Subject: Palletizing robot arm for our distribution centres

We run distribution centres for furniture and household goods, and stacking large cartons by hand is costing us backs and staff. We want a floor-standing palletizing robot arm with a vacuum gripper, about 600 a year. We run the machines ourselves and pay for every repair, so our own fitters must be able to change a motor or the moving cables without stripping the arm.

The arm must carry 160 kg, gripper included, at a reach of 3,143 mm, swing at 130°/s and turn the load at 300°/s. The load always stays level. Infeed and pallets are spread over 320° around it. At 2.4 m from its centre it must grip carton tops from 0.4 m to 2.1 m above the floor. Our commonest carton is 1,160 x 570 x 865 mm and weighs up to 30 kg. Other tools will follow, so the tool face must be ISO 9409-1-125-6-M10.

It stands on at most 1.3 x 1.3 m of floor and weighs no more than 2.6 t with base and gripper. Our drive cabinets stand apart and give 200 V three-phase, 12 kW; air is 6 bar. The halls are full of cardboard dust and work three shifts.

If air or power fails, the carton must stay held until the arm has stopped. If the control fails at full speed and load, the swing must end within 20° of its working range.

This is a middle-priced machine: no luxury, but not one that we replace after three years. We know you as a foundry and machine shop. Please plan without permanent moulds, which this volume won't pay back, and for two fitters with an overhead crane.

# The design

## What a level carton at 3,143 mm asks

The load never tips, so four driven axes are enough: waist (J1), lower arm (J2), forearm (J3) and flange (J4). A lower arm of 1,220 and a forearm of 1,300, opened to 165°, span 2,498 mm. With the shoulder 390 ahead of the waist axis and the flange 255 beyond the wrist, the reach is 3,143 mm.

The cups hang 408 below the flange, and the flange 160 below the wrist. With the shoulder 1,620 above the floor and the forearm 10° up, they reach 2.40 m high at 2.4 m out. Without the 1,110 mm pedestal they would stop at 1.29 m.

| Choice | At the brief's limits | Result |
|---|---|---|
| Gantry | Spans 2 x 3.143 = 6.3 m, with posts among the pallets | Rejected |
| Pitch motor in the wrist | Holds 160 x 9.81 x 0.255 = 400 N m all day, and loads J3 with its own weight | Rejected |
| J3 motor and reducer at the elbow | 89 kg x 9.81 x 1.22 = 1,070 N m more on J2, less what the saved link weighs | Rejected |
| Counterweight 0.6 m behind the shoulder | 4,150 / (9.81 x 0.6) = 705 kg, which takes the machine over 2.6 t | Rejected |
| Parallel links, motors at the shoulder, spring balancer | More pivots to seal and grease | Chosen |

## Three parallelograms

The J3 motor turns a crank beside the shoulder, and a drive link carries its motion to the forearm's tail. Two more loops, through the elbow plate and two rods, keep the wrist level. All their levers are 570 long.

At J3's peak torque, with crank and arm 165° apart, the drive link carries 12,250 / (0.57 x sin 165°) = 83 kN. Its 40 mm pins then bend at about 210 MPa, against a yield of about 650 for heat-treated 42CrMo4.

The lower arm is a box of about 230 x 225 with 13 mm walls. J2's peak of 12,250 N m gives it about 15 MPa at a core window.

## Drives and the balancer

| Axis | Needed | Available |
|---|---|---|
| J1 | 130°/s, or 3,000 rpm at 138:1 | 4,000 rpm; 3,136 N m rated at the reducer |
| J2 | about 3,760 N m held; 3,445 rpm at 159:1 | 4,860 N m |
| J3 | about 3,010 N m held; 135°/s, or 3,578 rpm | 4,860 N m |
| J4 | 300°/s, or 3,115 rpm at 62:1 | 400 N m |

For J4, 160 kg spread over the 1.36 x 0.88 m frame has 35 kg m². 400 N m brings that to full speed in about 0.5 s.

Without help J2 would hold about 7,590 N m, which is over its rating. Three nested springs therefore pull on a pin 240 above the shoulder. With the arm level they give 17.6 kN on a lever of 0.235 m, or 4,150 N m. The springs are wound in alternate hands, so a broken coil can't screw into its neighbour.

Lower arm and crank each run on their own reducer's main bearings. That saves a bearing between them, but the far cheek must carry the whole arm, so it is a closed box with 20 mm walls.

## Stopping a runaway swing

At full reach the loaded arm has about 3,200 kg m², so at 130°/s it stores 0.5 x 3,200 x 2.27² = 8.2 kJ. A dog under the turret pushes a sliding pin, which meets a steel cup 3° past the range. The motor's rotor and the gears, about 670 kg m² as felt at the waist, bring 0.5 x 670 x 2.27² = 1.7 kJ of their own, so without the brake the cup must take 9.9 kJ before its folds lie solid. With walls of 3.5 mm it would fold at an estimated 110 kN over 68 mm, or 7.5 kJ; even with the motor brake's 48 x 138 x 0.227 = 1.5 kJ that is 0.9 kJ short. Its walls are therefore 4.5 mm, which fold at about 110 x (4.5 / 3.5)^1.5 x (30.5 / 31.5)^0.5 = 158 kN over 67 mm, or 10.6 kJ. The pin then bends at about 540 of those 650 MPa, the rail's end walls at about 190 MPa and the turret's dog at about 100 MPa. The first fold can push harder than the mean: if a press test shows over 158 x 650 / 540 = 190 kN, the pin must be thicker.

A failed control may neither cut the drive nor drop the brake, so limit switches wired past it, and tripped by the sliding pin, must do both. Their place and wiring are still to be worked out: the pin has only 14 mm between its usual stroke and the cup in which to trip them, and the signal socket has no contact free. The drive's peak of 7,840 N m spends the cup's 0.7 kJ in hand within 0.7 / 7.84 = 0.089 rad, or 5°, so they must cut it by then. But they trip only past the range, and a drive that pushes from earlier in the swing can reach the motor's 4,000 rpm and bring 9.9 x (4,000 / 3,000)² = 17.6 kJ, far more than the cup takes. A speed monitor, also wired past the control, must therefore cut the drive and drop the brake before the waist passes 130 x (10.6 / 9.9)^0.5 = 134°/s. It too is still to be worked out, together with the switches, since both draw on the same 0.7 kJ. A folded cup is replaced; the turret is not.

## Holding the carton

Of 40 cups, 32 cover the 1,160 x 570 carton; the outer rows stay off. In a full-speed swing the carton feels 2.27² x 3.143 = 16 m/s². I estimate 79 N on the worst cup, of the 167 N it holds.

The vacuum valves are open without current, so a power cut changes nothing. If the air fails, a check valve shuts and a 9.3 litre reservoir feeds the ejectors. One of 7.6 litres would last 1.07 s on all six rows, too little margin for a carton that could fly off; this one lasts 1.07 x 9.3 / 7.6 = 1.3 s, against a stop of 1 s by the drive. It is 160 across, about the most that passes between the cups, and stays 21 mm clear of the carton even with the cups' stems pushed in by their whole 50 mm, less what the bellows give, which is to be measured. The 11.4 litres that would give 1.6 s on six rows don't fit there. In a power cut the brake alone takes (3,200 + 670) x 2.27 / (48 x 138) = 1.3 s at full reach and load. If the air fails too, six rows have no margin, so they need a stronger brake or a lower speed before release.

## Pieces and processes

At 600 a year sand patterns pay back and permanent moulds don't. The castings get 1.5° draft and 4 mm machining stock; turret, lower arm and forearm also have core windows that plugs close.

| Pieces | Material | Process |
|---|---|---|
| Turret, lower arm, forearm, crank, drive link, levelling rods | Ductile iron | Sand cast, bored |
| Pedestal, base ring, motor plates | Cast iron | Sand cast, machined |
| Wrist housing, elbow plate, cable hood | Aluminium A356, since their weight hangs on the arm | Sand cast, machined |
| Shafts, pivot pins, balancer's pull rod, gears | 42CrMo4 | Turned, most of them ground; teeth hobbed after heat treatment, so no quench warps them |
| Caps, spacers, cable tubes, tool flange, balancer ends and piston | Steel C45 | Turned |
| Balancer tube; springs; spring guide | S355; spring steel; acetal | Sawn and honed; coiled; turned |
| J1 stop pin; stop rail | 42CrMo4; steel C45 | Sawn, milled |
| Crush cups; floor plate, beam straps | Mild steel S235 | Turned; laser cut |
| Covers, bent brackets, J1 pointer, connector box | Steel DC01 | Laser cut, bent; the box also welded |
| Cup brackets | Aluminium 5052-H32 | Laser cut |
| Encoder board; box gasket | FR4; foam | Etched; cut from sheet |
| Gripper beams; plate and adapter | Aluminium 6063-T6; 6061-T6 | Sawn; laser cut, turned |

The main bought parts are the servo motors, cycloidal reducers, bearings, seals, rod end, cups, ejectors and valves. J1 to J3 share one motor, and J2 and J3 one reducer, which keeps the spares shelf short.

## Cables through the axes

The trunk hangs free on the waist axis for 0.9 m, its upper end in a tube of 90 mm bore, and spreads the twist over its whole length. The wrist's cables climb the rear rod, pass through the hollow elbow shaft and follow the forearm. They part at four couplings under the rod's cover, so the length beyond them is changed alone.

## Assembly and repair

1. Bolt the pedestal to its floor plate and fit the stop.
2. Build turret, waist reducer and base ring on the bench, lower them by crane, and screw them on from under the deck. The arm later comes off the same way with its waist gearbox shut.
3. Hang the lower arm, then the crank, between the cheeks; fit each one's reducer, motor plate and motor from outside.
4. Add forearm, balancer, wrist, elbow plate and rods.
5. Lay the harnesses, close the covers, zero each axis with an 8 mm pin and fit the gripper.

Each motor comes out after four screws. On J2 and J3 the brake goes with it, so there the arm must be slung first.

## Check against the brief

| Target | Verdict |
|---|---|
| 160 kg at 3,143 mm | J2 and J3 hold it within their rated torque; the tilting moment on the reducers' bearings is to be tested |
| 130°/s and 300°/s | Met; no motor passes 3,600 of 4,000 rpm. At full reach and load the waist needs 130² / (2 x 55) = 154° to get there |
| Load stays level | Met by the linkage: equal levers, and rods of 1,220 and 1,300 like the arms |
| 320° | Met: 360° |
| Grip from 0.4 to 2.1 m at 2.4 m out | Met: up to 2.40 m; at 0.4 m the lower arm leans 67° forward of its 100° and the forearm dips 61° of its 126° |
| 30 kg carton | Estimated at half the cups' hold; to be tested |
| Held when air or power fails | To be tested: about 2.0 s on four rows, 1.3 s on six, against a 1 s stop by the drive. Open for six rows if both fail, as the brake alone takes 1.3 s |
| Swing ends within 20° | Missed as long as a failed control can go on driving, until the limit switches and the speed monitor are worked out. With the drive cut about 16°; a press test must show that the cup folds 67 mm at 158 kN |
| 1.3 x 1.3 m of floor | Met: 1.16 x 1.16 m, anchored at eight points |
| 2.6 t | Met: budget 2,135 kg; a piece-by-piece estimate gives 2,320 kg, to be weighed |
| 200 V, 12 kW | Voltage met; power to be tested. J2 and J3 lifting together at full speed and load would take 3,760 x 2.27 + 3,010 x 2.36 = 15.6 kW, and the motors' ratings add up to 18.1 kW, so the controller caps the draw at 12 kW. That slows such lifts to 12 / 15.6 = 77% of full speed at best |
| 6 bar air | To be tested; estimated 4.6 bar at the valves with all rows on |
| ISO tool face | Met: six M10 on 125, an 80 recess, a 10 mm pin hole and a 160 rim. The flange's own screws sit on 154 and need a body 190 across, so the rim is a step 8 mm high below it. Their heads are sunk 16.5 mm, above that step, which leaves 6.5 mm of steel under them and adds no depth. Their wells notch the rim, but two thirds of it stay |
| Dust, three shifts | Seals and grease points at the link pivots; life to be tested, and the reducers' and bearings' hours beyond three years to be worked out. The cups suck in dust, and the model has no filter before the ejectors yet |
| Motor and cable change | Met for motors and for the cables beyond the rear rod's couplings; to be tested for the waist trunk with its loop at the shoulder, whose contacts sit in the connector box |
| No permanent moulds; two fitters and crane | Moulds met; fitting time to be tested |
| Middle price | Not costed yet; due before release |

Weak spots that stay open:

- **Slow swing at full reach.** The rated 3,136 N m gives 3,200 kg m² only about 55°/s², so the arm should draw in before it swings. We must ask you whether your cycle times allow that.
- **Gripper limit.** The gripper is for 30 kg cartons; 160 kg is the flange's rating. Your heaviest carton is still to be asked for.
- **Castings.** Thin walls can't feed the heavy bosses, so risers and chills need a sectioned first casting.
- **Springs.** They must be shot-peened and preset, which needs a spring maker.

The model that follows doesn't have the waist's limit switches and speed monitor yet. We won't release it to you before they are in.

design.py (build123d, millimetres) builds the pieces and their assembly, and ends with product, the parts list, where each made piece names the folder of its shop programs. Its other words: bodies: what moves as one, the first standing still; joins: how the copies of a body hold; joints: a tree, each at 0 in the pose drawn; stops: copies that meet at the end of a range; loops: pins that close a linkage; couples: gears, screws, belts and cables; followers: pushed along until they touch; springs: their two ends; order: each copy with the way it comes from, and how far; show: about six seconds of the product at work; stands: false if it is held, hung or bolted down; mounted: what a wall, door or bench holds; pushed: stays until it is moved on; yearly: how many are made in a year; spec: the ratings, loads, sizes and flows of such a product; drives: what moves each axis; tools: tool points with their payload; unit: two parts of one bought reducer or screw; harnesses: wires and cables with their ends, holds and runs, cut to length; tolerances: datums, sizes and fits that matter, by piece. Part 1 of 6:

FILE: design.py
"""Four-axis palletizing robot for 160 kg and 3143 mm of reach, on its pedestal, with a vacuum gripper."""

import math
from functools import cache
from types import SimpleNamespace as Sizes

from build123d import *


# ---------------------------------------------------------------- axes and pose
# The links are drawn in their plane of motion: X along the link, Z across it toward the levelling rods.
SHOULDER_OFFSET, SHOULDER_HEIGHT = 390, 1620
LOWER_ARM, FOREARM = 1220, 1300
LEVER = 570  # crank, forearm tail, turret post, wrist lever and both arms of the elbow plate
REAR_ANGLE, FRONT_ANGLE = 28, 150  # of the levelling levers
WRIST_OFFSET, FLANGE_DROP = 255, 160
ARM_ANGLE, DIP = 90, 18
PEDESTAL_YAW, GRIPPER_YAW = 37, 35

DRAFT, STOCK, LEAD_IN, RUN_OUT = 1.5, 4, 1, 2  # degrees on castings; machining stock; chamfer of seats; cast relief behind them
EDGE_BREAK, FINGER_TIP = 0.5, 12  # chamfer of the cut edges that a finger of this size meets
PRESS, JOURNAL_PRESS, TURNED_PRESS, JOURNAL_SLIP, SLIP, SPIGOT_PLAY = 0.05, 0.025, 0.08, 0.02, 0.04, 0.2  # on the shaft's diameter
SEAT_PRESS = 0.04  # P7 for a bearing that stands on a shoulder; a cup that a shim sets slides in H7
SHIM, GREASE_WASHER = 0.5, 0.3  # a laminated shim of 1 under each cap's flange is peeled, to about half, until the spigot preloads the bearings
SHEET, BEND_RADIUS, SHEET_CORNER, SLOT_CORNER, CLINCH_HOLE = 2, 2, 4, 7, 5.4
TOOLING_FLAT = 52  # over the top pins of turret and wrist, which stand on it on the machine
CLAMP_HOLE = 8  # tapped through holes that hold a casting on the machine
NIPPLE, NIPPLE_WELL, NIPPLE_SUNK = 8, 17.5, 3  # grease nipples; those of the caps lie flush
DRAIN = Sizes(size=8, pitch=1, thread=10, way=7, branch=5)  # old grease leaves each reducer on its output side, by a DIN 906 plug
INDEX_PIN = 8  # each axis is mastered by a pin through two holes in line
EYEBOLT, EYEBOLT_THREAD = 16, 28  # for DIN 580 eyebolts
PITCH = {3: 0.5, 4: 0.7, 5: 0.8, 6: 1, 8: 1.25, 10: 1.5, 12: 1.75, 16: 2, 20: 2.5, 24: 2, 30: 2}
CLEARANCE = {3: 3.4, 4: 4.5, 5: 5.5, 6: 6.6, 8: 9, 10: 11, 12: 13.5, 16: 17.5, 20: 22}
HEAD = {3: 5.5, 4: 7, 5: 8.5, 6: 10, 8: 13, 10: 16, 12: 18, 16: 24, 20: 30}  # ISO 4762
COUNTERBORE = {5: 9.5, 6: 11, 8: 14.5, 10: 17.5, 12: 20, 16: 26}


def polar(radius, angle, centre=(0, 0)):
    return (centre[0] + radius * math.cos(math.radians(angle)), centre[1] + radius * math.sin(math.radians(angle)))


def ring(count, size, circle, start=0, thread=0):
    """A ring of screws: how many, their size, the pitch circle, the first one's angle, and how deep they are tapped."""
    return Sizes(count=count, size=size, circle=circle, start=start, thread=thread)


def spots(bolts, centre=(0, 0)):
    return [polar(bolts.circle / 2, bolts.start + 360 * k / bolts.count, centre) for k in range(bolts.count)]


def mirrored(points):
    """The same points, as seen on a face that looks the other way."""
    return [(x, -y) for x, y in points]


def eye(x, y, radius):
    """In an outline: an arc about this centre. A plain (x, y, radius) is a rounded corner."""
    return (x, y, radius, "centre")


def oblong(x0, x1, y0, y1, radius):
    return [(x0, y0, radius), (x1, y0, radius), (x1, y1, radius), (x0, y1, radius)]


def turned_by(angle, corners, centre=(0, 0)):
    return [(*polar(c[1], angle + 90, polar(c[0], angle, centre)), *c[2:]) for c in corners]


def root(diameter, z, radius):
    """In a turned profile: a filleted inside corner."""
    return (diameter, z, radius, "fillet")


SHOULDER = (-SHOULDER_OFFSET, SHOULDER_HEIGHT)
ELBOW = polar(LOWER_ARM, ARM_ANGLE, SHOULDER)
WRIST = polar(-FOREARM, DIP, ELBOW)
REAR_PIN, FRONT_PIN = polar(LEVER, REAR_ANGLE), polar(LEVER, FRONT_ANGLE)

# ---------------------------------------------------------------- motors, reducers and gears
MAIN_MOTOR = Sizes(square=174, flange=18, length=255, cap=55, pilot=114.3, shaft=35, shaft_length=79, key=(10, 3), draw=10,
                   rotor=104, stack=(45, 190), bolts=ring(4, 12, 200, 45, 22), socket=40)
WRIST_MOTOR = Sizes(square=130, flange=12, length=140, cap=42, pilot=110, shaft=24, shaft_length=50, key=(8, 3), draw=8,
                    rotor=74, stack=(32, 96), bolts=ring(4, 8, 145, 45, 17), socket=17)
# Solid cycloidal reducer of J2 and J3; heights run from its output face toward the motor.
ARM_REDUCER = Sizes(carrier=245, carrier_top=104, pilot=280, flange=325, flange_from=98, flange_to=123, top=131, ratio=159,
                    case_bolts=ring(16, 12, 304, 11.25, 23), output_bolts=ring(12, 16, 200, 15, 29), face_seals=(155, 230), cranks=ring(3, 12, 172), outlet=172)
# Hollow cycloidal reducers of J1 and J4, with the spur stage ahead of each.
WAIST = Sizes(carrier=330, bore=104, pilot=380, flange=440, flange_from=19, flange_to=79, sunk=13, top=96, sleeve=150, sleeve_top=116, spigot=114, ratio=51,
              case_bolts=ring(16, 12, 412, 11.25, 21), output_bolts=ring(12, 16, 280, 15, 30), gear_bolts=ring(6, 8, 133, 0, 18),
              module=2.5, pinion=42, wheel=114, width=28, recess=15, motor=MAIN_MOTOR, motor_angle=78, tube=100, tube_seat=104, tube_bore=90, seal=125, face_seals=(245,), cranks=ring(3, 12, 200), outlet=200)
HAND = Sizes(carrier=174, bore=63, pilot=192, flange=228, flange_from=7, flange_to=45, sunk=11, top=60, sleeve=100, sleeve_top=73, spigot=72, ratio=36,
             case_bolts=ring(12, 8, 210, 0, 15), output_bolts=ring(12, 8, 154, 15, 20), gear_bolts=ring(6, 6, 88, 0, 14),
             module=2, pinion=52, wheel=90, width=18, recess=12, motor=WRIST_MOTOR, motor_angle=75, tube=60, tube_seat=62, tube_bore=50, face_seals=(100,), cranks=ring(3, 12, 126), outlet=87)
for stage in (WAIST, HAND):
    stage.motor_at = polar(stage.module * (stage.pinion + stage.wheel) / 2, stage.motor_angle)
    stage.pinion_length = stage.recess + stage.motor.shaft_length - 8
    stage.motor_face = stage.sleeve_top + stage.recess + stage.motor.shaft_length
BACKLASH, KEY_PLAY = 0.12, 0.3
PILOT_DEPTH = 6  # recess that takes a reducer's carrier

# ---------------------------------------------------------------- pivots
# Forks: a stepped shaft is pressed into the tongue up to its collar; each ear has a lip seal on a shoulder, a taper roller bearing and a cap. Sizes run from the middle plane.
LINK_PIVOT = Sizes(shaft=40, outer=68, width=19, land=50, seal=8, seal_seat=65, step=0, tongue=35, ear_in=39, bearing=57, ear=86, cap=98, cap_thick=9, bolts=ring(4, 5, 83, 45, 11))
WRIST_PIVOT = Sizes(shaft=70, outer=100, width=20, land=80, seal=8, seal_seat=95, step=45, tongue=120, ear_in=125, bearing=172, ear=205, cap=145, cap_thick=12, bolts=ring(6, 6, 124, 0, 14), bore=50)
ELBOW_PIVOT = Sizes(shaft=90, outer=125, width=23, land=100, seal=12, seal_seat=120, step=45, tongue=85, ear_in=90, bearing=130, ear=166, cap=170, cap_thick=12, bolts=ring(6, 6, 148, 0, 14), bore=66)
for pivot in (LINK_PIVOT, WRIST_PIVOT, ELBOW_PIVOT):
    pivot.near_seat, pivot.far_seat, pivot.seal_floor = pivot.shaft + 2, pivot.shaft + 4, pivot.bearing - 4 - pivot.seal
ELBOW_SEAL, ELBOW_THREAD, ELBOW_THREAD_LENGTH, ELBOW_NUT, ELBOW_SEAT = 115, 85, 21, (110, 16), ELBOW_PIVOT.outer - SEAT_PRESS
# Rod ends: a pin screwed into one link, two taper roller bearings in the eye of the other. Sizes run from the top of the pin's flange, which is sunk in its link.
# A rod only pulls and pushes, so its bearings stand face to face and let it find its own line. At 45 kN of preload and 9 kN in the rod the flange bears 35 MPa.
ROD_PIVOT = Sizes(shaft=30, outer=55, width=17, land=38, seal=7, seal_seat=50, ear_in=3, bearing=13, ear=59, cap=84, cap_thick=8, bolts=ring(4, 5, 70, 45, 12),
                  flange=62, pilot=8, relief=12, stud=24, stud_end=43, thread=25, nut=(38, 7), eye=46)
for pivot, rows in ((LINK_PIVOT, 1), (WRIST_PIVOT, 1), (ELBOW_PIVOT, 1), (ROD_PIVOT, 2)):
    pivot.cup = pivot.bearing + rows * pivot.width
    pivot.cap_bore = round(pivot.outer - 0.29 * (pivot.outer - pivot.shaft))
ROD_MIDDLE = ROD_PIVOT.bearing + ROD_PIVOT.width

# ---------------------------------------------------------------- spring balancer of J2
# It hangs on the elbow shaft and pulls on a pin above the shoulder: 6.5 kN upright, 17.6 kN and 4150 N m with the lower arm level. Heights run from the elbow axis.
BALANCER_SIDE, CAN, CAN_TOP, CAN_FOOT, BALANCER_EYE, EYE_HALF = -306, 270, -92, -852, 200, 22
BALANCER_PIN, BALANCER_FACE = (0, 240), -282
# At the full 19.3 kN the anchor pin is bent by 40 MPa at its seat and 80 MPa at the filleted root of its journal.
ANCHOR = Sizes(seat=50, deep=64, end=66, collar=64, collar_thick=9, neck=36, boss=90, keeper=12, keeper_thread=24)
CAN_BORE, CAN_BOLTS, CAN_SINK, EYE_SCREWS = 258.4, ring(12, 8, CAN, 15, 14), 17.9, [(22, 0), (-22, 0)]
LID = Sizes(rim=8, plate=20, screws=21, spigot=34, bush=39, vent=(32, 0))
# Three shot-peened springs with ground ends nest in alternate hands, so that a broken coil can't screw into its neighbour. Steps higher than half their wire centre them; foot and top lie so far below the outer one's.
# They bear 175 MPa upright, 480 level and 525 at the end of the range, which is 35% of their strength.
SPRINGS = {"Outer": Sizes(wire=23, outer=252, coils=11.25, hand="right", foot=0, top=0),
           "Inner": Sizes(wire=18, outer=194, coils=15, hand="left", foot=LID.spigot - LID.plate, top=14),
           "Core": Sizes(wire=14, outer=150, coils=19.5, hand="right", foot=LID.spigot - LID.plate, top=24)}
SPRING_FITTED, SPRING_PRELOAD, SPRING_FOOT, SPRING_PLAY = 662, 153, CAN_FOOT + LID.spigot, 3
for spring in SPRINGS.values():
    spring.fitted, spring.spigot = SPRING_FITTED + spring.foot - spring.top, spring.outer - 2 * spring.wire - SPRING_PLAY
SPRING_GUIDE = Sizes(outer=118, bore=90, length=300, bolts=ring(3, 6, 104, 60, 24))  # it centres the slender core spring and keeps it from buckling
PISTON = Sizes(outer=257, thick=20, spigot_high=32, well=100, nut=-8, groove=255.3, band=(5, 15), vents=ring(4, 10, 76), level=SPRING_FOOT + SPRING_FITTED)
PULL_ROD = Sizes(shaft=35, thread=30, top=PISTON.level + PISTON.nut + 34, neck=PISTON.level - PISTON.spigot_high, shoulder=CAN_FOOT + 3, end=-912)
ROD_END = Sizes(ball=40.7, wide=22, eye=73, thick=19, shank=37, length=110, flats=41)  # ISO 12240-4 series E, size 30
EYE_BEARING = Sizes(shaft=ELBOW_PIVOT.shaft, outer=ELBOW_PIVOT.outer, width=18)

# ---------------------------------------------------------------- pedestal
FLOOR_PLATE, FLOOR_THICK = 1160, 25
FLOOR_EYES = [(x, y) for x in (-485, 485) for y in (-225, 225)]
ANCHORS, ANCHOR_HOLE = [polar(side * 190, 90 + 90 * k, polar(530, 90 * k)) for k in range(4) for side in (1, -1)], 26
PEDESTAL_HEIGHT, DECK_THICK, DECK_HALF, DECK_CORNER = 1110, 58, 434, 318
LEG_WIDTH, LEG_WALL, FOOT_THICK, DECK_PARTING = 160, 18, 32, PEDESTAL_HEIGHT - DECK_THICK + 10
FOOT = [(464, -138, 25), (630, -138, 25), (630, 138, 25), (464, 138, 25)]
LEG = [(478, -60, 25), (616, -60, 25), (616, 770, 300), (484, 1160, 25), (85, 1160, 25), (392, 872, 450), (478, 695, 300)]
LEG_ROOM = [(496, -60, 12), (598, -60, 12), (598, 767, 282), (497, 1060, 12), (218, 1060, 12), (407, 882, 468), (496, 699, 318)]
FOOT_BOLTS = [polar(side * 110, 135 + 90 * k, polar(547, 45 + 90 * k)) for k in range(4) for side in (1, -1)]
BASE_RING, BASE_FLOOR, BASE_HEIGHT, BASE_SPIGOT, BASE_PARTING = 436, 36, 51, 330, 16
# The base ring is screwed on from under the deck, so the arm comes off its pedestal with the J1 gearbox shut
BASE_BOLTS, BASE_GREASE, BASE_DOWEL = ring(12, 16, 380, 0, 30), ring(2, 8, 184, 0), Sizes(size=10, deep=16, at=polar(190, 15))
DECK_SEAT, DECK_SEAT_STOCK, DECK_GRIP = 410, 11, DECK_THICK - 3
PEDESTAL_EYEBOLTS = ring(4, 20, 860, 30, 32)  # they lift the whole robot
# J1 stop: the turret's dog pushes a sliding pin along a rail, and 3 degrees past either end of the range the pin meets a mild steel cup
RAIL = Sizes(radius=278, angle=90 - PEDESTAL_YAW, length=510, wide=110, high=40, travel=62, play=1, corner=11, screw=12, thread=26, sunk=13, screws=[(x, y) for x in (-200, -60, 60, 200) for y in (-42, 42)])
STOP_PIN = Sizes(shaft=40, high=75, length=100, wide=42, body=42, foot=56, foot_thick=11)
CRUSH_CUP = Sizes(outer=35, bore=26, length=115, base=10, level=23, screw=8, mouth=RAIL.travel + STOP_PIN.length / 2)
RAIL_PAD = oblong(RAIL.radius - RAIL.wide / 2 - 10, RAIL.radius + RAIL.wide / 2 + 4, -RAIL.length / 2 - 4, RAIL.length / 2 + 4, 12)
RAIL_SCREWS = turned_by(RAIL.angle + 90, RAIL.screws, polar(RAIL.radius, RAIL.angle))
WAIST_HEIGHT = FLOOR_THICK + PEDESTAL_HEIGHT + BASE_FLOOR  # output face of the J1 reducer
PEDESTAL_CLAMPS = [(300, 0), (-300, 0), (0, -300)]
BOX_IN, BOX_OUT, BOX_WIDTH, BOX_BOTTOM, BOX_TOP = 250, 410, 250, 690, PEDESTAL_HEIGHT - DECK_THICK  # connector box under the deck
BOX_SCREWS = [(side * 70, y) for side in (1, -1) for y in (300, 365)]
TERMINAL_BOX, TERMINAL_AT = (200, 340, 245), (-110, -20)
TERMINAL_SCREWS = [(TERMINAL_AT[0] + x, TERMINAL_AT[1] + y) for x in (-70, 70) for y in (-190, 190)]
INDEX_ANGLE, INDEX_RADIUS, INDEX_ENDS = 180 - PEDESTAL_YAW, 340, (318, 445)  # the pin through bracket and pointer finds the zero of J1
INDEX_FEET = [(radius, side * 52) for radius in (338, 420) for side in (1, -1)]
INDEX_SCREWS = turned_by(INDEX_ANGLE, INDEX_FEET)

# ---------------------------------------------------------------- turret
CRANK_FACE, ARM_FACE = 40, -180  # output faces of the J3 and J2 reducers
CHEEK_IN, CHEEK_OUT, CHEEK_FACE, CHEEK_RADIUS = 60, 118, 122, 192  # from those faces outward
WAIST_LEVEL = WAIST_HEIGHT - SHOULDER_HEIGHT
TURRET_BOTTOM, DECK_TOP, GEAR_ROOM_TOP, DOME_TOP = WAIST_LEVEL + WAIST.flange_to, -320, -297, -275
FRAME_FACE, POST_FACE = CRANK_FACE + CHEEK_OUT, 252
DECK_BOTTOM = TURRET_BOTTOM + STOCK
DECK_MIDDLE = (DECK_TOP + DECK_BOTTOM) / 2
NEAR_FRAME = [eye(0, 0, CHEEK_RADIUS), (112, -362, 40), (606, -362, 16), (590, 170, 150), eye(*REAR_PIN, 62), (385, 196, 45)]
FRAME_WINDOW = [(150, -238, 25), (478, -238, 25), (478, 66, 60), (262, 66, 40), (205, -20, 60), (200, -120, 120)]
POST, POST_OUT = [(490, -45, 14), (584, -45, 14), (578, 166, 60), eye(*REAR_PIN, 51), (372, 160, 14), (372, 78, 14), (490, 78, 72)], FRAME_FACE + 22
POST_POCKET = [(388, 96, 12), (506, 96, 30), (506, -30, 12), (570, -30, 12), (558, 205, 12), (440, 205, 12), (388, 165, 12)]
POST_FLOOR = CRANK_FACE + CHEEK_IN + 28
FAR_CHEEK = [eye(0, 0, CHEEK_RADIUS), (112, -362, 40), (325, -362, 16)]
# The far cheek carries the whole arm, and is a cored box with walls of 20: slewing twists it by 0.14 mrad a kN m
FAR_INSIDE, FAR_WALL, FAR_WINDOW = ARM_FACE - 14, 20, (92, -238)
FAR_ROOM = [(-50, -187, 14), (79, -305, 20), (285, -305, 20), (192, -32, 14), (105, -187, 150)]
FRAME_RIB, FRAME_RIB_HIGH = turned_by(-42.4, oblong(105, 280, -179, -153, 10)), 14
# The index pins go through an ear of the far cheek into the upright lower arm, and through the post into the crank at 18 degrees
ARM_INDEX, ARM_INDEX_EAR, CRANK_INDEX, CRANK_INDEX_ANGLE = (235, -51), (FAR_INSIDE - 46, FAR_INSIDE - 10), 430, 18
TURRET_DECK = [(112, ARM_FACE - CHEEK_FACE, 20), (545, ARM_FACE - CHEEK_FACE, 40), (622, -120, 120), (622, 175, 30), (570, 238, 30), (455, 316, 30), (325, 316, 30), (112, 164, 30)]
STOP_ANGLE, STOP_RADIUS, STOP_SIDES = 248, 285, (-90, -10)  # the buffers that the lower arm's lug meets 2 degrees past its range
BACK_STOP_ANGLE, BACK_STOP_RADIUS, BACK_STOP_SIDES = 300, 235, (-135, -75)  # those for its second lug
BUFFER, BUFFER_HIGH = 46, 22
CRANK_STOP_ANGLE, CRANK_STOP_RADII, CRANK_STOP_PAD, CRANK_STOP_SIDE = -12, (235, 285), -62 - BUFFER_HIGH, 14  # the crank meets these 2 degrees past its range
HUB_STOP_ANGLE, HUB_STOP_RADIUS, HUB_STOP_SIDES = 283, 174, (22, 70)  # and the lug on its hub meets these 2 degrees past the other end
DOG_FLANK, DOG_SIDES = [(28, -438, 6), (28, -402, 30), (58, -352, 6)], (240, 310)  # it flares into a wide ear of the deck, and outlasts the crush cups
DOG = [(SHOULDER_OFFSET + side * x, y, radius) for side in (1, -1) for x, y, radius in DOG_FLANK[::side]]
BALANCER_LUG, TURRET_VENT = [(-105, 145, 12), (105, 145, 12), eye(*BALANCER_PIN, 54)], (305, -60)
NOSE_WEB = [(-58, -268, 12), (-72, -312, 12), (68, -296, 12), (40, -254, 12)]
TURRET_CLAMPS, DECK_CLAMPS = [(535, -190), (165, 150), (300, 130), (460, 130)], [(150, -150), (580, -170), (580, 205), (250, 210)]
POST_SCREWS, POINTER_SCREWS = [(578, -290), (578, -90)], [(140, 15), (140, -15)]
TURRET_EYEBOLTS = [(602, 0), (190, -150), (295, 248)]  # their rings turn clear of cheeks and covers
MOTOR_PLATE, MOTOR_PLATE_THICK, MOTOR_PAD, MOTOR_PAD_TOP, MOTOR_PLATE_PARTING = 350, 33, 236, 38, 20
PLATE_GREASE, PLATE_THREAD = ring(2, 8, 256, 90), 20  # the motor's screws end blind, in a rib, so that no grease passes them

# ---------------------------------------------------------------- lower arm, crank, drive link
ARM_WALL, ARM_PARTING, ARM_SIDE = 13, -30, 115
LOWER_ARM_SIDE = [eye(0, 0, 150), (215, -25, 90), (775, -25, 200), (985, -106, 150), eye(LOWER_ARM, 0, 112), (1105, 108, 150), (800, 200, 300), (105, 200, 60)]
LOWER_ARM_PLAN = [(-400, -182, 30), (190, -182, 150), (330, -ARM_SIDE, 150), (930, -ARM_SIDE, 150), (1060, -162, 120), (1600, -162, 30),
                  (1600, 162, 30), (965, 162, 120), (790, ARM_SIDE, 150), (440, ARM_SIDE, 300), (340, 132, 200), (-400, 132, 30)]
RELIEF_ANGLE, RELIEF, HUB_FACE = 42, 206, -14  # the near side is cut back for the crank and the turret's frame
HUB_CORE, EAR_NIPPLES = 138, (-132, 132)
CROTCH = 1050
ARM_WINDOWS, CORE_WINDOW = (400, 585, 770), (95, 62)
ARM_BUFFERS, ARM_EYEBOLT, ARM_BUFFER_PAD = [(975, 48), (975, -48)], (1012, 0), 166
FRONT_LUG_ANGLE, FRONT_LUG_SIDES = STOP_ANGLE - 192, (STOP_SIDES[0] - 35, STOP_SIDES[1] + 35)
BACK_LUG, BACK_LUG_ANGLE, BACK_LUG_FACE = [(105, 0, 9), (BACK_STOP_RADIUS + 28, 0, 9), (BACK_STOP_RADIUS + 28, 18, 9), (105, 92, 9)], BACK_STOP_ANGLE - 45.5, -44
TAIL_BUFFER, TAIL_BUFFER_SIDES = 660, (-56, 56)  # the forearm's tail meets them before the linkage lies flat
ARM_CLAMPS = [(x, y) for x in (490, 740) for y in (45, 130)]
ARM_STEP = oblong(295, 352, -37, -16, 8)
ARM_DRAIN_ANGLE, ARM_DRAIN_LEVEL, BACK_LUG_BACK = 120, -152, BACK_STOP_SIDES[0] - 28
CRANK_SIDE = [eye(0, 0, 140), (200, -62, 120), eye(LEVER, 0, 64), (200, 62, 120)]
CRANK_HALF = 82
CRANK_PLAN = [(-300, -10, 20), (250, -10, 60), (350, -CRANK_HALF, 60), (800, -CRANK_HALF, 20), (800, CRANK_HALF, 20), (390, CRANK_HALF, 120), (250, 38, 120), (-300, 38, 20)]
CRANK_GAP = [(315, -10, 14), (370, -LINK_PIVOT.ear_in, 50), (900, -LINK_PIVOT.ear_in, 10), (900, LINK_PIVOT.ear_in, 10), (400, LINK_PIVOT.ear_in, 80), (315, 14, 14)]
CRANK_PARTING, CRANK_CLAMPS = 15, [(175, -40), (175, 40), (470, -30), (470, 30)]
CRANK_LUG, CRANK_LUG_SIDES = turned_by(HUB_STOP_ANGLE - 128, [(60, -105, 8), (125, -105, 20), (196, -36, 20), (196, 0, 8), (110, 0, 8)]), (2, LINK_PIVOT.ear + STOCK)
LINK_SIDE = [eye(0, 0, 58), (205, -200, 220), (1015, -200, 220), eye(LOWER_ARM, 0, 58), (990, -68, 130), (230, -68, 130)]
LINK_POCKET = [(48, -72, 12), (212, -178, 198), (598, -178, 20), (598, -90, 20), (224, -90, 152), (86, -8, 12)]
LINK_HALF, LINK_WEB, LINK_CLAMPS = 31, 7, [(240, -134), (520, -134), (700, -134), (980, -134)]

# ---------------------------------------------------------------- forearm, elbow plate, rods
FOREARM_WALL = 11
FOREARM_SIDE = [eye(-FOREARM, 0, 78), (-1165, -80, 250), (-610, 50, 1200), (-185, 116, 130), eye(0, 0, 100), (215, 135, 120), eye(LEVER, 0, 66),
                (390, 232, 300), (110, 312, 500), (-280, 304, 700), (-600, 212, 900), (-1060, 72, 500)]
FOREARM_PLAN = [(-1600, -62, 30), (-950, -62, 500), (-350, -81, 500), (900, -81, 30), (900, 81, 30), (-350, 81, 500), (-950, 62, 500), (-1600, 62, 30)]
TAIL_CROTCH, FOREARM_CLAMPS = 425, [(-1120, 25), (-700, 130), (-130, 250), (250, 210)]
FOREARM_WINDOWS = [(-900, 120.7, 16.9), (-480, 246.5, 16), (-90, 307.9, 1.2), (255, 270.6, -15.9)]  # core windows in the back, and its slope there
FOREARM_EYEBOLT = (-640, 222)
# Inside, ribs join the two bosses of the wrist shaft, those of the elbow shaft, and the tail's ears, so that one riser feeds each pair
FEED_RIBS = [turned_by(angle, oblong(pivot.far_seat / 2 + 3, 120, -24, 24, 5), (x, 0)) for x, angle, pivot in ((-FOREARM, 180, WRIST_PIVOT), (0, 270, ELBOW_PIVOT))]
FEED_RIBS += [oblong(TAIL_CROTCH - 60, TAIL_CROTCH, 80, 160, 10)]
PLATE_IN, PLATE_OUT, PLATE_PARTING, PLATE_HUB_IN, PLATE_HUB = 194, 246, 226, 182, 266
# The plate's two bearings stand back to back on a rib of its hub, their load centres 54 apart; the shaft's nut sets them
PLATE_BEARING = ELBOW_PIVOT.bearing + ELBOW_PIVOT.width + ELBOW_PIVOT.bearing - ELBOW_PIVOT.tongue
PLATE_RIB, PLATE_SEAL = 10, Sizes(outer=130, width=12, floor=PLATE_BEARING - 2)
PLATE_CUPS = (PLATE_BEARING + ELBOW_PIVOT.width, PLATE_BEARING + ELBOW_PIVOT.width + PLATE_RIB)
PLATE_NUT, PLATE_GREASE_WAY = PLATE_CUPS[1] + ELBOW_PIVOT.width, 81
PLATE_SIDE = [eye(0, 0, 136), (150, -38, 40), eye(*REAR_PIN, 58), (110, 150, 200), (-45, 128, 120), eye(*FRONT_PIN, 66)]
PLATE_CLAMPS = [polar(200, FRONT_ANGLE), polar(450, FRONT_ANGLE), polar(450, REAR_ANGLE)]
HOOD_SCREWS = [polar(98, side * angle) for side in (1, -1) for angle in (45, 90, 135)]
HOOD, HOOD_THICK, HOOD_LENGTH, HOOD_WIDTH, HOOD_HIGH, HOOD_WALL = 226, 14, 205, 92, 86, 6
LEVER_FACE, REAR_ROD_MID = 136, 283
# The front rod's pins point at each other from wrist lever and elbow plate, so that the bearings of both its eyes lie in its middle plane.
FRONT_ROD_MID, FRONT_HOST = LEVER_FACE + ROD_MIDDLE, LEVER_FACE + 2 * ROD_MIDDLE
PLATE_PIN = Sizes(seat=45, face=250)
PLATE_RIBS, PLATE_RIB_FACE = [turned_by(FRONT_ANGLE + slant, oblong(125, end, y - 8, y + 8, 7)) for slant, end, y in ((3, 485, -62), (-3, 400, 58))], 172  # they keep that pin square under the rod's pull
FRONT_ROD_CLAMPS = [(x, 0) for x in (90, FOREARM / 2, FOREARM - 90)]
ROD_CABLE, ROD_CABLE_CLAMPS, ROD_CABLE_SEAT, ROD_TIES = 0, (200, 620, 1040), 312, (360, 590, 790)

# ---------------------------------------------------------------- wrist and gripper
FLANGE_THICK, FLANGE = 23, 190
FLANGE_WAYS = 16  # level of the drain, and of the index hole that lines up with the housing's finger at the zero of J4
FINGER_BACK, FINGER_THICK, FINGER_WIDE = -102, 22, 30
HAND_LEVEL = FLANGE_THICK - FLANGE_DROP  # output face of the J4 reducer
WRIST_BOTTOM, WRIST_ROOM_TOP, WRIST_TOP, WRIST_PARTING = HAND_LEVEL + HAND.flange_to, -38, -24, 114
WRIST_MIDDLE = (WRIST_TOP + WRIST_BOTTOM + STOCK) / 2
WRIST_SIDE = [eye(0, 0, 84), (-95, 86, 90), (-395, 300, 120), eye(*FRONT_PIN, 56), (-385, -15, 60), (-385, -84, 20)]
WRIST_PLAN = [(-800, 97, 10), (-230, 97, 90), (-110, 127, 50), (300, 127, 10), (300, 186, 10), (-90, 186, 60), (-270, 131, 120), (-800, 131, 10)]
WRIST_WINDOW = [(-394, 52, 18), (-100, 52, 16), (-412, 277, 26), (-483, 206, 26)]
WRIST_FAR_ARM = [eye(0, 0, 76), (-175, -26, 12), (-175, -84, 12)]
WRIST_BODY = [eye(-WRIST_OFFSET, 0, 126), (-295, -212, 40), (-128, -212, 20), (-128, 122, 20)]
WRIST_FINGER = [(-145, -76, 5), (FINGER_BACK - FINGER_THICK, -76, 5), (FINGER_BACK - FINGER_THICK, -157, 6), (FINGER_BACK, -157, 6), (FINGER_BACK, -60, 20), (-145, -30, 5)]
WRIST_CLAMPS, EAR_CLAMPS, WRIST_FLOOR_CLAMPS = [(-355, 25), (-305, 25)], [(-120, 25)], [(-139, -75), (-139, 75)]
WRIST_GREASE = [(-315, -25), (-195, 30)]
TOOL_BOLTS, TOOL_RECESS, TOOL_DOWEL = ring(6, 10, 125, 30, 16), 80, 10  # bolt circle, recess and pin of ISO 9409-1-125-6-M10
TOOL_RIM = Sizes(outer=160, high=8, sunk=16.5)  # its rim; the flange's own screws are sunk until their heads lie above it
ADAPTER, ADAPTER_NECK, ADAPTER_FLANGE, ADAPTER_HIGH, ADAPTER_BOLTS = 160, 96, 25, 145, ring(6, 10, 130, 0, 25)
GRIPPER_PLATE, GRIPPER_PLATE_THICK = (700, 220), 20
PROFILE, BEAM_LENGTH, CROSS_LENGTH, CROSS_AT = 40, 880, 1360, 310
INNER_BEAMS, OUTER_BEAMS = (-340, -165, 165, 340), (-580, 580)
INNER_CUPS, OUTER_CUPS, TWIN_OFFSET, CUP_OFFSET, CUP = (-240, -150, 150, 240), (-385, -120, 120, 385), 42, 52, 78  # the inner beams have cups on both sides
CROSS_LEVEL = -ADAPTER_HIGH - GRIPPER_PLATE_THICK - PROFILE / 2
BEAM_LEVEL, BRACKET_THICK, STEM_DROP, CUP_HIGH = CROSS_LEVEL - PROFILE, 5, 126, 32
PLATE_SCREWS = [(side * (CROSS_AT + slot), y) for side in (1, -1) for slot in (-PROFILE / 2, PROFILE / 2) for y in (-85, 85)]
STRAP, STRAP_SCREWS = (76, 36), [(PROFILE / 2, 0), (-PROFILE / 2, 0)]  # two screws at each crossing, through the cores of the cross beam
TANK = Sizes(outer=160, length=520, drop=92, foot=4, screws=[(x, y) for x in (-95, 95) for y in (-90, 90)])  # air reservoir under the plate; it just passes between the cups
# Each row has its own valve, and the outer rows stay off on a carton this short. At -40 kPa each of the other 32 cups holds 167 N.
# A 30 kg carton, the gripper's load, asks 79 N of the worst one for weight, tipping and shear at 16 m/s2 across it, which is full speed and reach.
CARTON, CARTON_WALL = (570, 1160, 865), 7

# ---------------------------------------------------------------- gates: a pad is left where the runner is milled off
GATE_PAD = 1.5


def gate(at, angle, parting, wide, high):
    return Sizes(at=at, angle=angle, parting=parting, wide=wide, high=high)


CRANK_GATE, LINK_GATE = gate((0, -CRANK_SIDE[0][2]), 270, CRANK_PARTING, 44, 22), gate((LOWER_ARM / 2, LINK_SIDE[1][1]), 270, 0, 50, 22)
FOREARM_GATE, PLATE_GATE, HOOD_GATE = gate((36, 311), 90, 0, 54, 28), gate((0, -PLATE_SIDE[0][2]), 270, PLATE_PARTING, 50, 20), gate((-HOOD / 2, 0), 180, 2, 40, 8)
FRONT_ROD_GATE, REAR_ROD_GATE = gate((FOREARM + ROD_PIVOT.eye, 0), 0, FRONT_ROD_MID, 30, 26), gate((LOWER_ARM + ROD_PIVOT.eye, 0), 0, REAR_ROD_MID, 30, 26)
TURRET_GATE = gate((TURRET_DECK[2][0], DECK_MIDDLE), 0, 0, 28, 90)

# ---------------------------------------------------------------- cable clamps
CLIP_LONG, CLIP_WIDE, CLIP_HIGH, CLIP_PITCH = 68, 28, 48, 52
TRUNK_BUNDLE, ARM_BUNDLE, MOTOR_BUNDLE, TOOL_BUNDLE = 35, 21, 16.5, 16
CONDUIT, CONDUIT_LEVEL, HOSE_LEVEL, GRIPPER_CLIP = 42, 50, 86, (-15, 96)


def clip_screws(x, y, angle):
    """The two screws of a cable clamp whose cable runs at this angle."""
    return [polar(side * CLIP_PITCH / 2, angle + 90, (x, y)) for side in (1, -1)]


POST_CLIP, SILL_CLIPS, FAR_CLIP = (536, 10, 90), [(165, -279, 0), (245, -279, 0)], (170, -262, 0)
PLATE_CLIP, PLATE_CLIP_SEAT = (*polar(250, REAR_ANGLE), REAR_ANGLE), 284
WRIST_CLIP, WRIST_CLIP_SEAT = (-170, -48, 0), -216
TOOL_CLIP, TOOL_CLIP_ARM, TOOL_CLIP_LEVEL = (-345, -55), 18, TOOL_BUNDLE / 2 + 2.5
FOREARM_CLIPS = [((-230, 200, -10), -150), ((-600, 130, 14), -100), ((-1010, 22, 10), WRIST_CLIP_SEAT)]
FEED_POST_AT, FEED_POST = FOREARM_CLIPS[-1][0][:2], 52  # a post across the hollow feeds the tallest clamp seat from a riser
LEVER_CLIP, LEVER_CLIP_SEAT = (*FRONT_PIN, 90), 91
AIR_OUTLET, HOSE_SLOPE, HOSE_CLIP_ARM, HOSE_CLIP_LEVEL = (-370, 98), 25, 16, 24
HOSE_CLIP = turned_by(HOSE_SLOPE, [(-57, HOSE_CLIP_ARM)], AIR_OUTLET)[0]
TRUNK_SCREWS = [(SHOULDER_OFFSET + 85, side * 22) for side in (1, -1)]
TURRET_EARTH, BOX_EARTHS, LID_EARTH = (SHOULDER_OFFSET + 120, 70), [(-100, 900), (-100, 1015)], (-70, 960)


# ================================================================ features that many pieces share
UP = (Align.CENTER, Align.CENTER, Align.MIN)
DOWN = (Align.CENTER, Align.CENTER, Align.MAX)


def near(x, y, z):
    """A face that looks along +Z."""
    return Plane((x, y, z), (1, 0, 0), (0, 0, 1))


def far(x, y, z):
    """A face that looks along -Z."""
    return Plane((x, y, z), (1, 0, 0), (0, 0, -1))


def above(x, y, z):
    """A face that looks along +Y."""
    return Plane((x, y, z), (1, 0, 0), (0, 1, 0))


def below(x, y, z):
    """A face that looks along -Y."""
    return Plane((x, y, z), (1, 0, 0), (0, -1, 0))


def outline(corners, inset=0, plane=Plane.XY):
    """The face inside corners and eyes, listed anticlockwise, with tangents between them."""
    nodes = [(Vector(c[0], c[1]), c[2] if len(c) > 3 else 0) for c in corners]
    normals = [math.atan2((q - p).Y, (q - p).X) - math.acos((r - s) / (q - p).length) for (p, r), (q, s) in zip(nodes, nodes[1:] + nodes[:1])]
    arcs = []
    for k, (centre, radius) in enumerate(nodes):
        turn = (normals[k] - normals[k - 1]) % math.tau
        if not radius and turn > math.pi:
            turn -= math.tau
        ways = [Vector(math.cos(a), math.sin(a)) for a in (normals[k - 1], normals[k - 1] + turn / 2, normals[k])]
        if radius:
            radius -= inset
        else:
            radius = max(corners[k][2] - inset, 3) if turn > 0 else -corners[k][2] - inset
            centre -= ways[1] * (radius + inset) / math.cos(turn / 2)
        arcs.append([plane.from_local_coords(centre + way * radius) for way in ways])
    edges = [edge for arc, after in zip(arcs, arcs[1:] + arcs[:1]) for edge in (Edge.make_three_point_arc(*arc), Edge.make_line(arc[2], after[0]))]
    return Face(Wire(edges))


def slab(corners, z0, z1, parting, edge=0, inset=0, draft=DRAFT):
    """An outline drawn both ways from the parting with draft, its outer edges rounded."""
    face = outline(corners, inset, Plane.XY.offset(parting))
    with BuildPart() as body:
        if z0 < parting:
            extrude(face, parting - z0, taper=draft)
            mirror(about=Plane.XY.offset(parting), mode=Mode.REPLACE)
        if z1 > parting:
            extrude(face, z1 - parting, taper=draft)
        if edge:
            ends = body.edges().group_by(Axis.Z)
            fillet([*(ends[0] if z0 < parting else []), *(ends[-1] if z1 > parting else [])], edge)
    return body.part


def block(corners, plane, height, edge=0):
    """An outline drawn square from a plane, where a core forms it; its edges rounded."""
    with BuildPart() as body:
        extrude(outline(corners, 0, plane), height, dir=plane.z_dir)
        if edge:
            ends = body.edges().group_by(Axis(plane.origin, plane.z_dir))
            fillet(ends[0] + ends[-1], edge)
    return body.part


def hull(side, plan, parting, edge, inset=0):
    """A link's body: its side view drawn from the parting with draft, trimmed to its plan, the four long edges rounded."""
    low, high = min(c[1] for c in plan) - 5, max(c[1] for c in plan) + 5
    with BuildPart() as body:
        add(slab(side, low, high, parting, inset=inset))
        extrude(outline(plan, inset, Plane.XZ), 1000, both=True, mode=Mode.INTERSECT)
        flanks = [face for face in body.faces() if abs(face.normal_at().Z) > 0.5]
        rims = [edge for face in flanks for edge in face.edges()]
        fillet([line for line in rims if sum(line.is_same(other) for other in rims) == 1], max(edge - inset, 5))
    return body.part


def revolved(profile):
    """A solid of revolution about Z from (diameter, z), (diameter, z, chamfer) and filleted corners."""
    with BuildPart() as body:
        with BuildSketch(Plane.XZ) as section:
            with BuildLine():
                Polyline(*chamfered([p[:2] if len(p) > 3 else p for p in profile]), close=True)
            make_face()
            for diameter, z, radius, _ in (p for p in profile if len(p) > 3):
                fillet(section.vertices().sort_by_distance((diameter / 2, z, 0))[0], radius)
        revolve(axis=Axis.Z)
    return body.part


def chamfered(profile):
    """The (radius, z) points of a turned profile."""
    corners, points = [Vector(p[0] / 2, p[1]) for p in profile], []
    for k, corner in enumerate(corners):
        sides = (corners[k - 1], corners[(k + 1) % len(corners)])
        points += [corner + (side - corner).normalized() * profile[k][2] for side in sides] if len(profile[k]) > 2 else [corner]
    return [(p.X, p.Y) for p in points]


def boss(x, y, diameter, z0, z1, parting):
    """A round boss with draft; the diameter holds at its narrowest end."""
    slope = 2 * math.tan(math.radians(DRAFT))
    widest = diameter + slope * max(z1 - parting, parting - z0)
    return Pos(x, y) * revolved([(0, z0), *((widest - slope * abs(z - parting), z) for z in sorted({z0, parting, z1})), (0, z1)])


def rod(plane, diameter, z0, z1):
    return Solid.make_cylinder(diameter / 2, z1 - z0, plane.offset(z0))


def cut(*tools):
    add(list(tools), mode=Mode.SUBTRACT)


def spot_face(plane, diameter, stock=STOCK):
    cut(rod(plane, diameter, 0, stock + 1))


def bore(plane, diameter, depth, lead=LEAD_IN):
    cut(plane.location * revolved([(0, -depth), (diameter, -depth), (diameter, -lead), (diameter + 2 * lead + 0.2, 0.1), (0, 0.1)]))


def face_at(shape, plane):
    """The flat face in this plane whose middle is nearest its origin."""
    level = [face for face in shape.faces().filter_by(plane) if abs(plane.to_local_coords(face.center()).Z) < 0.01]
    return min(level, key=lambda face: (face.center() - plane.origin).length)


def break_edges(body, *planes):
    """Chamfers the outline of the cut face in each plane."""
    chamfer([edge for plane in planes for edge in face_at(body.part, plane).outer_wire().edges()], EDGE_BREAK)


def openings(face):
    """The mouths in a face that a finger fits into."""
    return [wire for wire in face.inner_wires() if wire.length > math.pi * FINGER_TIP]


def break_openings(body, *planes):
    chamfer([edge for plane in planes for wire in openings(face_at(body.part, plane)) for edge in wire.edges()], EDGE_BREAK)


def break_mouths(plane, points, diameter):
    cone = revolved([(0, -2 * EDGE_BREAK), (diameter - 2 * EDGE_BREAK, -2 * EDGE_BREAK), (diameter + 4 * EDGE_BREAK, EDGE_BREAK), (0, EDGE_BREAK)])
    cut(*(plane.location * Pos(*p) * cone for p in points))


def ears(x, pivot):
    """The outer faces of a fork."""
    return near(x, 0, pivot.ear), far(x, 0, -pivot.ear)


def drilled(plane, points, diameter, depth, over=0):
    cut(*(plane.location * Pos(*p) * rod(Plane.XY, diameter, -depth, over) for p in points))


def tap_drill(size):
    return round(size - PITCH[size], 1)


def drill_depth(size, thread):
    return thread + 2.5 * PITCH[size]


def tapped(plane, points, size, thread):
    """Blind holes: the thread at its major diameter, the drilled end and the drill's point below it."""
    core, deep = tap_drill(size), drill_depth(size, thread)
    hole = revolved([(0, -deep - 0.18 * core), (core, -deep), (core, -thread), (size, -thread), (size, 0.5), (0, 0.5)])
    cut(*(plane.location * Pos(*p) * hole for p in points))


def tapped_ring(plane, bolts):
    tapped(plane, spots(bolts), bolts.size, bolts.thread)


def counterbored(plane, bolts, sunk, depth):
    drilled(plane, spots(bolts), CLEARANCE[bolts.size], depth)
    drilled(plane, spots(bolts), COUNTERBORE[bolts.size], sunk, over=1)


def clamp_holes(points, plane=Plane.XY):
    drilled(plane, points, CLAMP_HOLE, 400, over=400)


def fork_seats(x, pivot, faced):
    """Both ears of a fork: faced, bored for bearing and seal, and tapped for their caps."""
    for face in ears(x, pivot):
        spot_face(face, faced)
        bore(face, pivot.outer, pivot.ear - pivot.bearing)
        drilled(face, [(0, 0)], pivot.seal_seat, pivot.ear - pivot.seal_floor)
        tapped_ring(face, pivot.bolts)


def tongue_seat(x, pivot, faced):
    """The hub that a fork's shaft is pressed into: its journal passes freely, and both seats begin to grip together."""
    for face, seat in ((near(x, 0, pivot.tongue), pivot.near_seat), (far(x, 0, -pivot.tongue), pivot.far_seat)):
        spot_face(face, faced)
        bore(face, seat, pivot.tongue + 1)


def drain(face, depth, outlet):
    """A way in from the rim, and a branch to it from the reducer's ring channel."""
    drilled(face, [(0, 0)], DRAIN.way, depth, over=1)
    drilled(face, [(0, 0)], DRAIN.size, DRAIN.thread, over=1)
    drilled(outlet, [(0, 0)], DRAIN.branch, abs(outlet.origin.Z - face.origin.Z))


def rim(radius, angle, z):
    """A place on a hub's rim."""
    return Plane((*polar(radius, angle), z), (0, 0, 1), (*polar(1, angle), 0))


def clip_pad(clip, z0, z1, parting):
    """The cast seat of a cable clamp."""
    grown = abs(z1 - z0) * math.tan(math.radians(DRAFT))
    return slab(turned_by(clip[2], oblong(-16, 16, -37, 37, 6), clip[:2]), z0, z1, parting, inset=-grown)


def cored(x, y, seat, z0, z1):
    """The core of a bore that is machined to this seat."""
    return rod(near(x, y, 0), seat - 2 * STOCK, z0, z1)


def runner(inlet, length, inward=7):
    """A runner in the parting, from just inside the casting's edge outward."""
    return slab(turned_by(inlet.angle, oblong(-inward, length, -inlet.wide / 2, inlet.wide / 2, 3), inlet.at), inlet.parting - inlet.high / 2, inlet.parting + inlet.high / 2, inlet.parting)


def gate_pad(inlet):
    return runner(inlet, 12).split(Plane((*polar(GATE_PAD, inlet.angle, inlet.at), 0), z_dir=(*polar(1, inlet.angle), 0)), Keep.BOTTOM)


def relieved_core(x, y, seat, face, top):
    """The core of a through bore; its foot leaves a relief in which the tool runs out."""
    return Pos(x, y) * revolved([(0, face - 25), (seat + 3, face - 25), (seat + 3, face + RUN_OUT), (seat - 2 * STOCK, face + RUN_OUT), (seat - 2 * STOCK, top + 30), (0, top + 30)])


def window(plane, size, depth):
    """An oval opening through a wall."""
    with BuildPart() as opening:
        with BuildSketch(plane):
            SlotOverall(*size)
        extrude(amount=depth, both=True)
    return opening.part


# ================================================================ castings: the skin as poured, its cores, and the machined piece
@cache
def pedestal_skin():
    top = PEDESTAL_HEIGHT - STOCK
    deck = [corner for k in range(4) for corner in turned_by(90 * k, [(DECK_HALF, DECK_CORNER, 25), (DECK_CORNER, DECK_HALF, 25)])]
    with BuildPart() as leg:
        add(Plane.XZ.location * slab(LEG, -LEG_WIDTH / 2, LEG_WIDTH / 2, 0, 18))
        with Locations((0, 0, 10)):
            Box(1500, 400, top - 20, align=UP, mode=Mode.INTERSECT)
        add(slab(FOOT, -STOCK, FOOT_THICK, -STOCK))
    with BuildPart() as skin:
        add(slab(deck, PEDESTAL_HEIGHT - DECK_THICK, top, DECK_PARTING, 6))
        with PolarLocations(0, 4, 45):
            add(leg.part)
        add(boss(0, 0, BASE_RING + 14, top - 5, PEDESTAL_HEIGHT + STOCK, top - 5))
        add(slab(turned_by(RAIL.angle, RAIL_PAD), top - 5, PEDESTAL_HEIGHT + STOCK, top - 5))
    return skin.part


@cache
def pedestal_cores():
    with BuildPart() as room:
        add(Plane.XZ.location * slab(LEG_ROOM, LEG_WALL - LEG_WIDTH / 2, LEG_WIDTH / 2 - LEG_WALL, 0, 8))
        add(window(Plane((320, 0, 955), (1, 0, -1), (1, 0, 1)), (120, 70), 50))
    return [*(Rot(0, 0, 45 + 90 * k) * room.part for k in range(4)), cored(0, 0, BASE_SPIGOT, 1000, PEDESTAL_HEIGHT + 50)]


def make_pedestal():
    top, seat = near(0, 0, PEDESTAL_HEIGHT), far(0, 0, PEDESTAL_HEIGHT - DECK_GRIP)
    with BuildPart() as pedestal:
        add(pedestal_skin())
        cut(*pedestal_cores())
        split(bisect_by=Plane.XY)
        split(bisect_by=top, keep=Keep.BOTTOM)
        bore(top, BASE_SPIGOT, DECK_THICK + 1)
        spot_face(seat, DECK_SEAT, DECK_SEAT_STOCK)
        break_edges(pedestal, top)
        break_mouths(seat, [(0, 0)], BASE_SPIGOT)
        drilled(top, spots(BASE_BOLTS), CLEARANCE[BASE_BOLTS.size], DECK_THICK)
        dowel_hole(top, BASE_DOWEL.at, BASE_DOWEL.size)
        tapped(top, RAIL_SCREWS, RAIL.screw, RAIL.thread)
        tapped_ring(top.offset(-STOCK), PEDESTAL_EYEBOLTS)
        drilled(near(0, 0, FOOT_THICK), FOOT_BOLTS, CLEARANCE[20], FOOT_THICK)
        drilled(top, PEDESTAL_CLAMPS, CLAMP_HOLE, DECK_THICK)
        tapped(top.offset(-STOCK), INDEX_SCREWS, 6, 14)
        tapped(far(0, 0, BOX_TOP), mirrored(BOX_SCREWS), 6, 14)
    return pedestal.part


def dowel_hole(face, at, diameter):
    cut(face.location * Pos(*at) * revolved([(0, -BASE_DOWEL.deep - 0.18 * diameter), (diameter, -BASE_DOWEL.deep), (diameter, 0.5), (0, 0.5)]))


@cache
def base_ring_skin():
    low, high = -PILOT_DEPTH - STOCK, BASE_HEIGHT + STOCK
    return revolved([(0, low), (136, low), (146, 2), (222, 2), (232, low), (BASE_SPIGOT + 7, low), (BASE_SPIGOT + 8, -STOCK), (BASE_RING - 1.2, -STOCK), (BASE_RING, BASE_PARTING), (BASE_RING - 2, high),
                     (WAIST.carrier - 7, high), (WAIST.carrier - 9, BASE_FLOOR + STOCK), (232, BASE_FLOOR + STOCK), (222, 28), (0, 28)])


def make_base_ring():
    top, floor, underside = near(0, 0, BASE_HEIGHT), near(0, 0, BASE_FLOOR), far(0, 0, -PILOT_DEPTH)
    with BuildPart() as base:
        add(base_ring_skin())
        spot_face(top, BASE_RING + 4)
        spot_face(underside, BASE_RING)
        cut(revolved([(BASE_SPIGOT - SPIGOT_PLAY - 2, -PILOT_DEPTH), (BASE_RING + 4, -PILOT_DEPTH), (BASE_RING + 4, 0), (BASE_SPIGOT - SPIGOT_PLAY, 0), (BASE_SPIGOT - SPIGOT_PLAY, 1 - PILOT_DEPTH)]))
        bore(top, WAIST.carrier, BASE_HEIGHT - BASE_FLOOR)
        bore(underside, WAIST.tube_seat, BASE_HEIGHT)
        tapped_ring(far(0, 0, 0), BASE_BOLTS)
        dowel_hole(far(0, 0, 0), *mirrored([BASE_DOWEL.at]), CLEARANCE[BASE_DOWEL.size])  # the spigot centres, the dowel only clocks
        drilled(floor, spots(WAIST.output_bolts), CLEARANCE[16], BASE_HEIGHT)
        clamp_holes(spots(BASE_GREASE))
    return base.part


def waist_plane(level, offset=(0, 0)):
    """A level face of the turret, on the J1 axis or beside it."""
    return above(SHOULDER_OFFSET + offset[0], level, -offset[1])

def nose_plane(z):
    return Plane((*polar(BUFFER_HIGH, STOP_ANGLE + 90, polar(STOP_RADIUS, STOP_ANGLE)), z), (0, 0, 1), (*polar(1, STOP_ANGLE - 90), 0))


def back_stop_plane(z):
    return Plane((*polar(BUFFER_HIGH, BACK_STOP_ANGLE - 90, polar(BACK_STOP_RADIUS, BACK_STOP_ANGLE)), z), (0, 0, 1), (*polar(1, BACK_STOP_ANGLE + 90), 0))


def crank_stop_plane(radius):
    return Plane((*turned_by(CRANK_STOP_ANGLE, [(radius, CRANK_STOP_PAD)])[0], CRANK_STOP_SIDE), (0, 0, 1), (*polar(1, CRANK_STOP_ANGLE + 90), 0))


def hub_stop_plane(z):
    return Plane((*turned_by(HUB_STOP_ANGLE, [(HUB_STOP_RADIUS, BUFFER_HIGH)])[0], z), (0, 0, 1), (*polar(1, HUB_STOP_ANGLE - 90), 0))


STOP_PLANES = [*map(nose_plane, STOP_SIDES), *map(back_stop_plane, BACK_STOP_SIDES), *map(crank_stop_plane, CRANK_STOP_RADII), *map(hub_stop_plane, HUB_STOP_SIDES)]
FAR_WINDOW_PLANE = far(*FAR_WINDOW, ARM_FACE - CHEEK_OUT)
TURRET_INDEXES = [(far(*ARM_INDEX, ARM_INDEX_EAR[0]), ARM_INDEX_EAR[1] - ARM_INDEX_EAR[0]), (near(*polar(CRANK_INDEX, CRANK_INDEX_ANGLE), POST_OUT), POST_OUT - POST_FLOOR)]
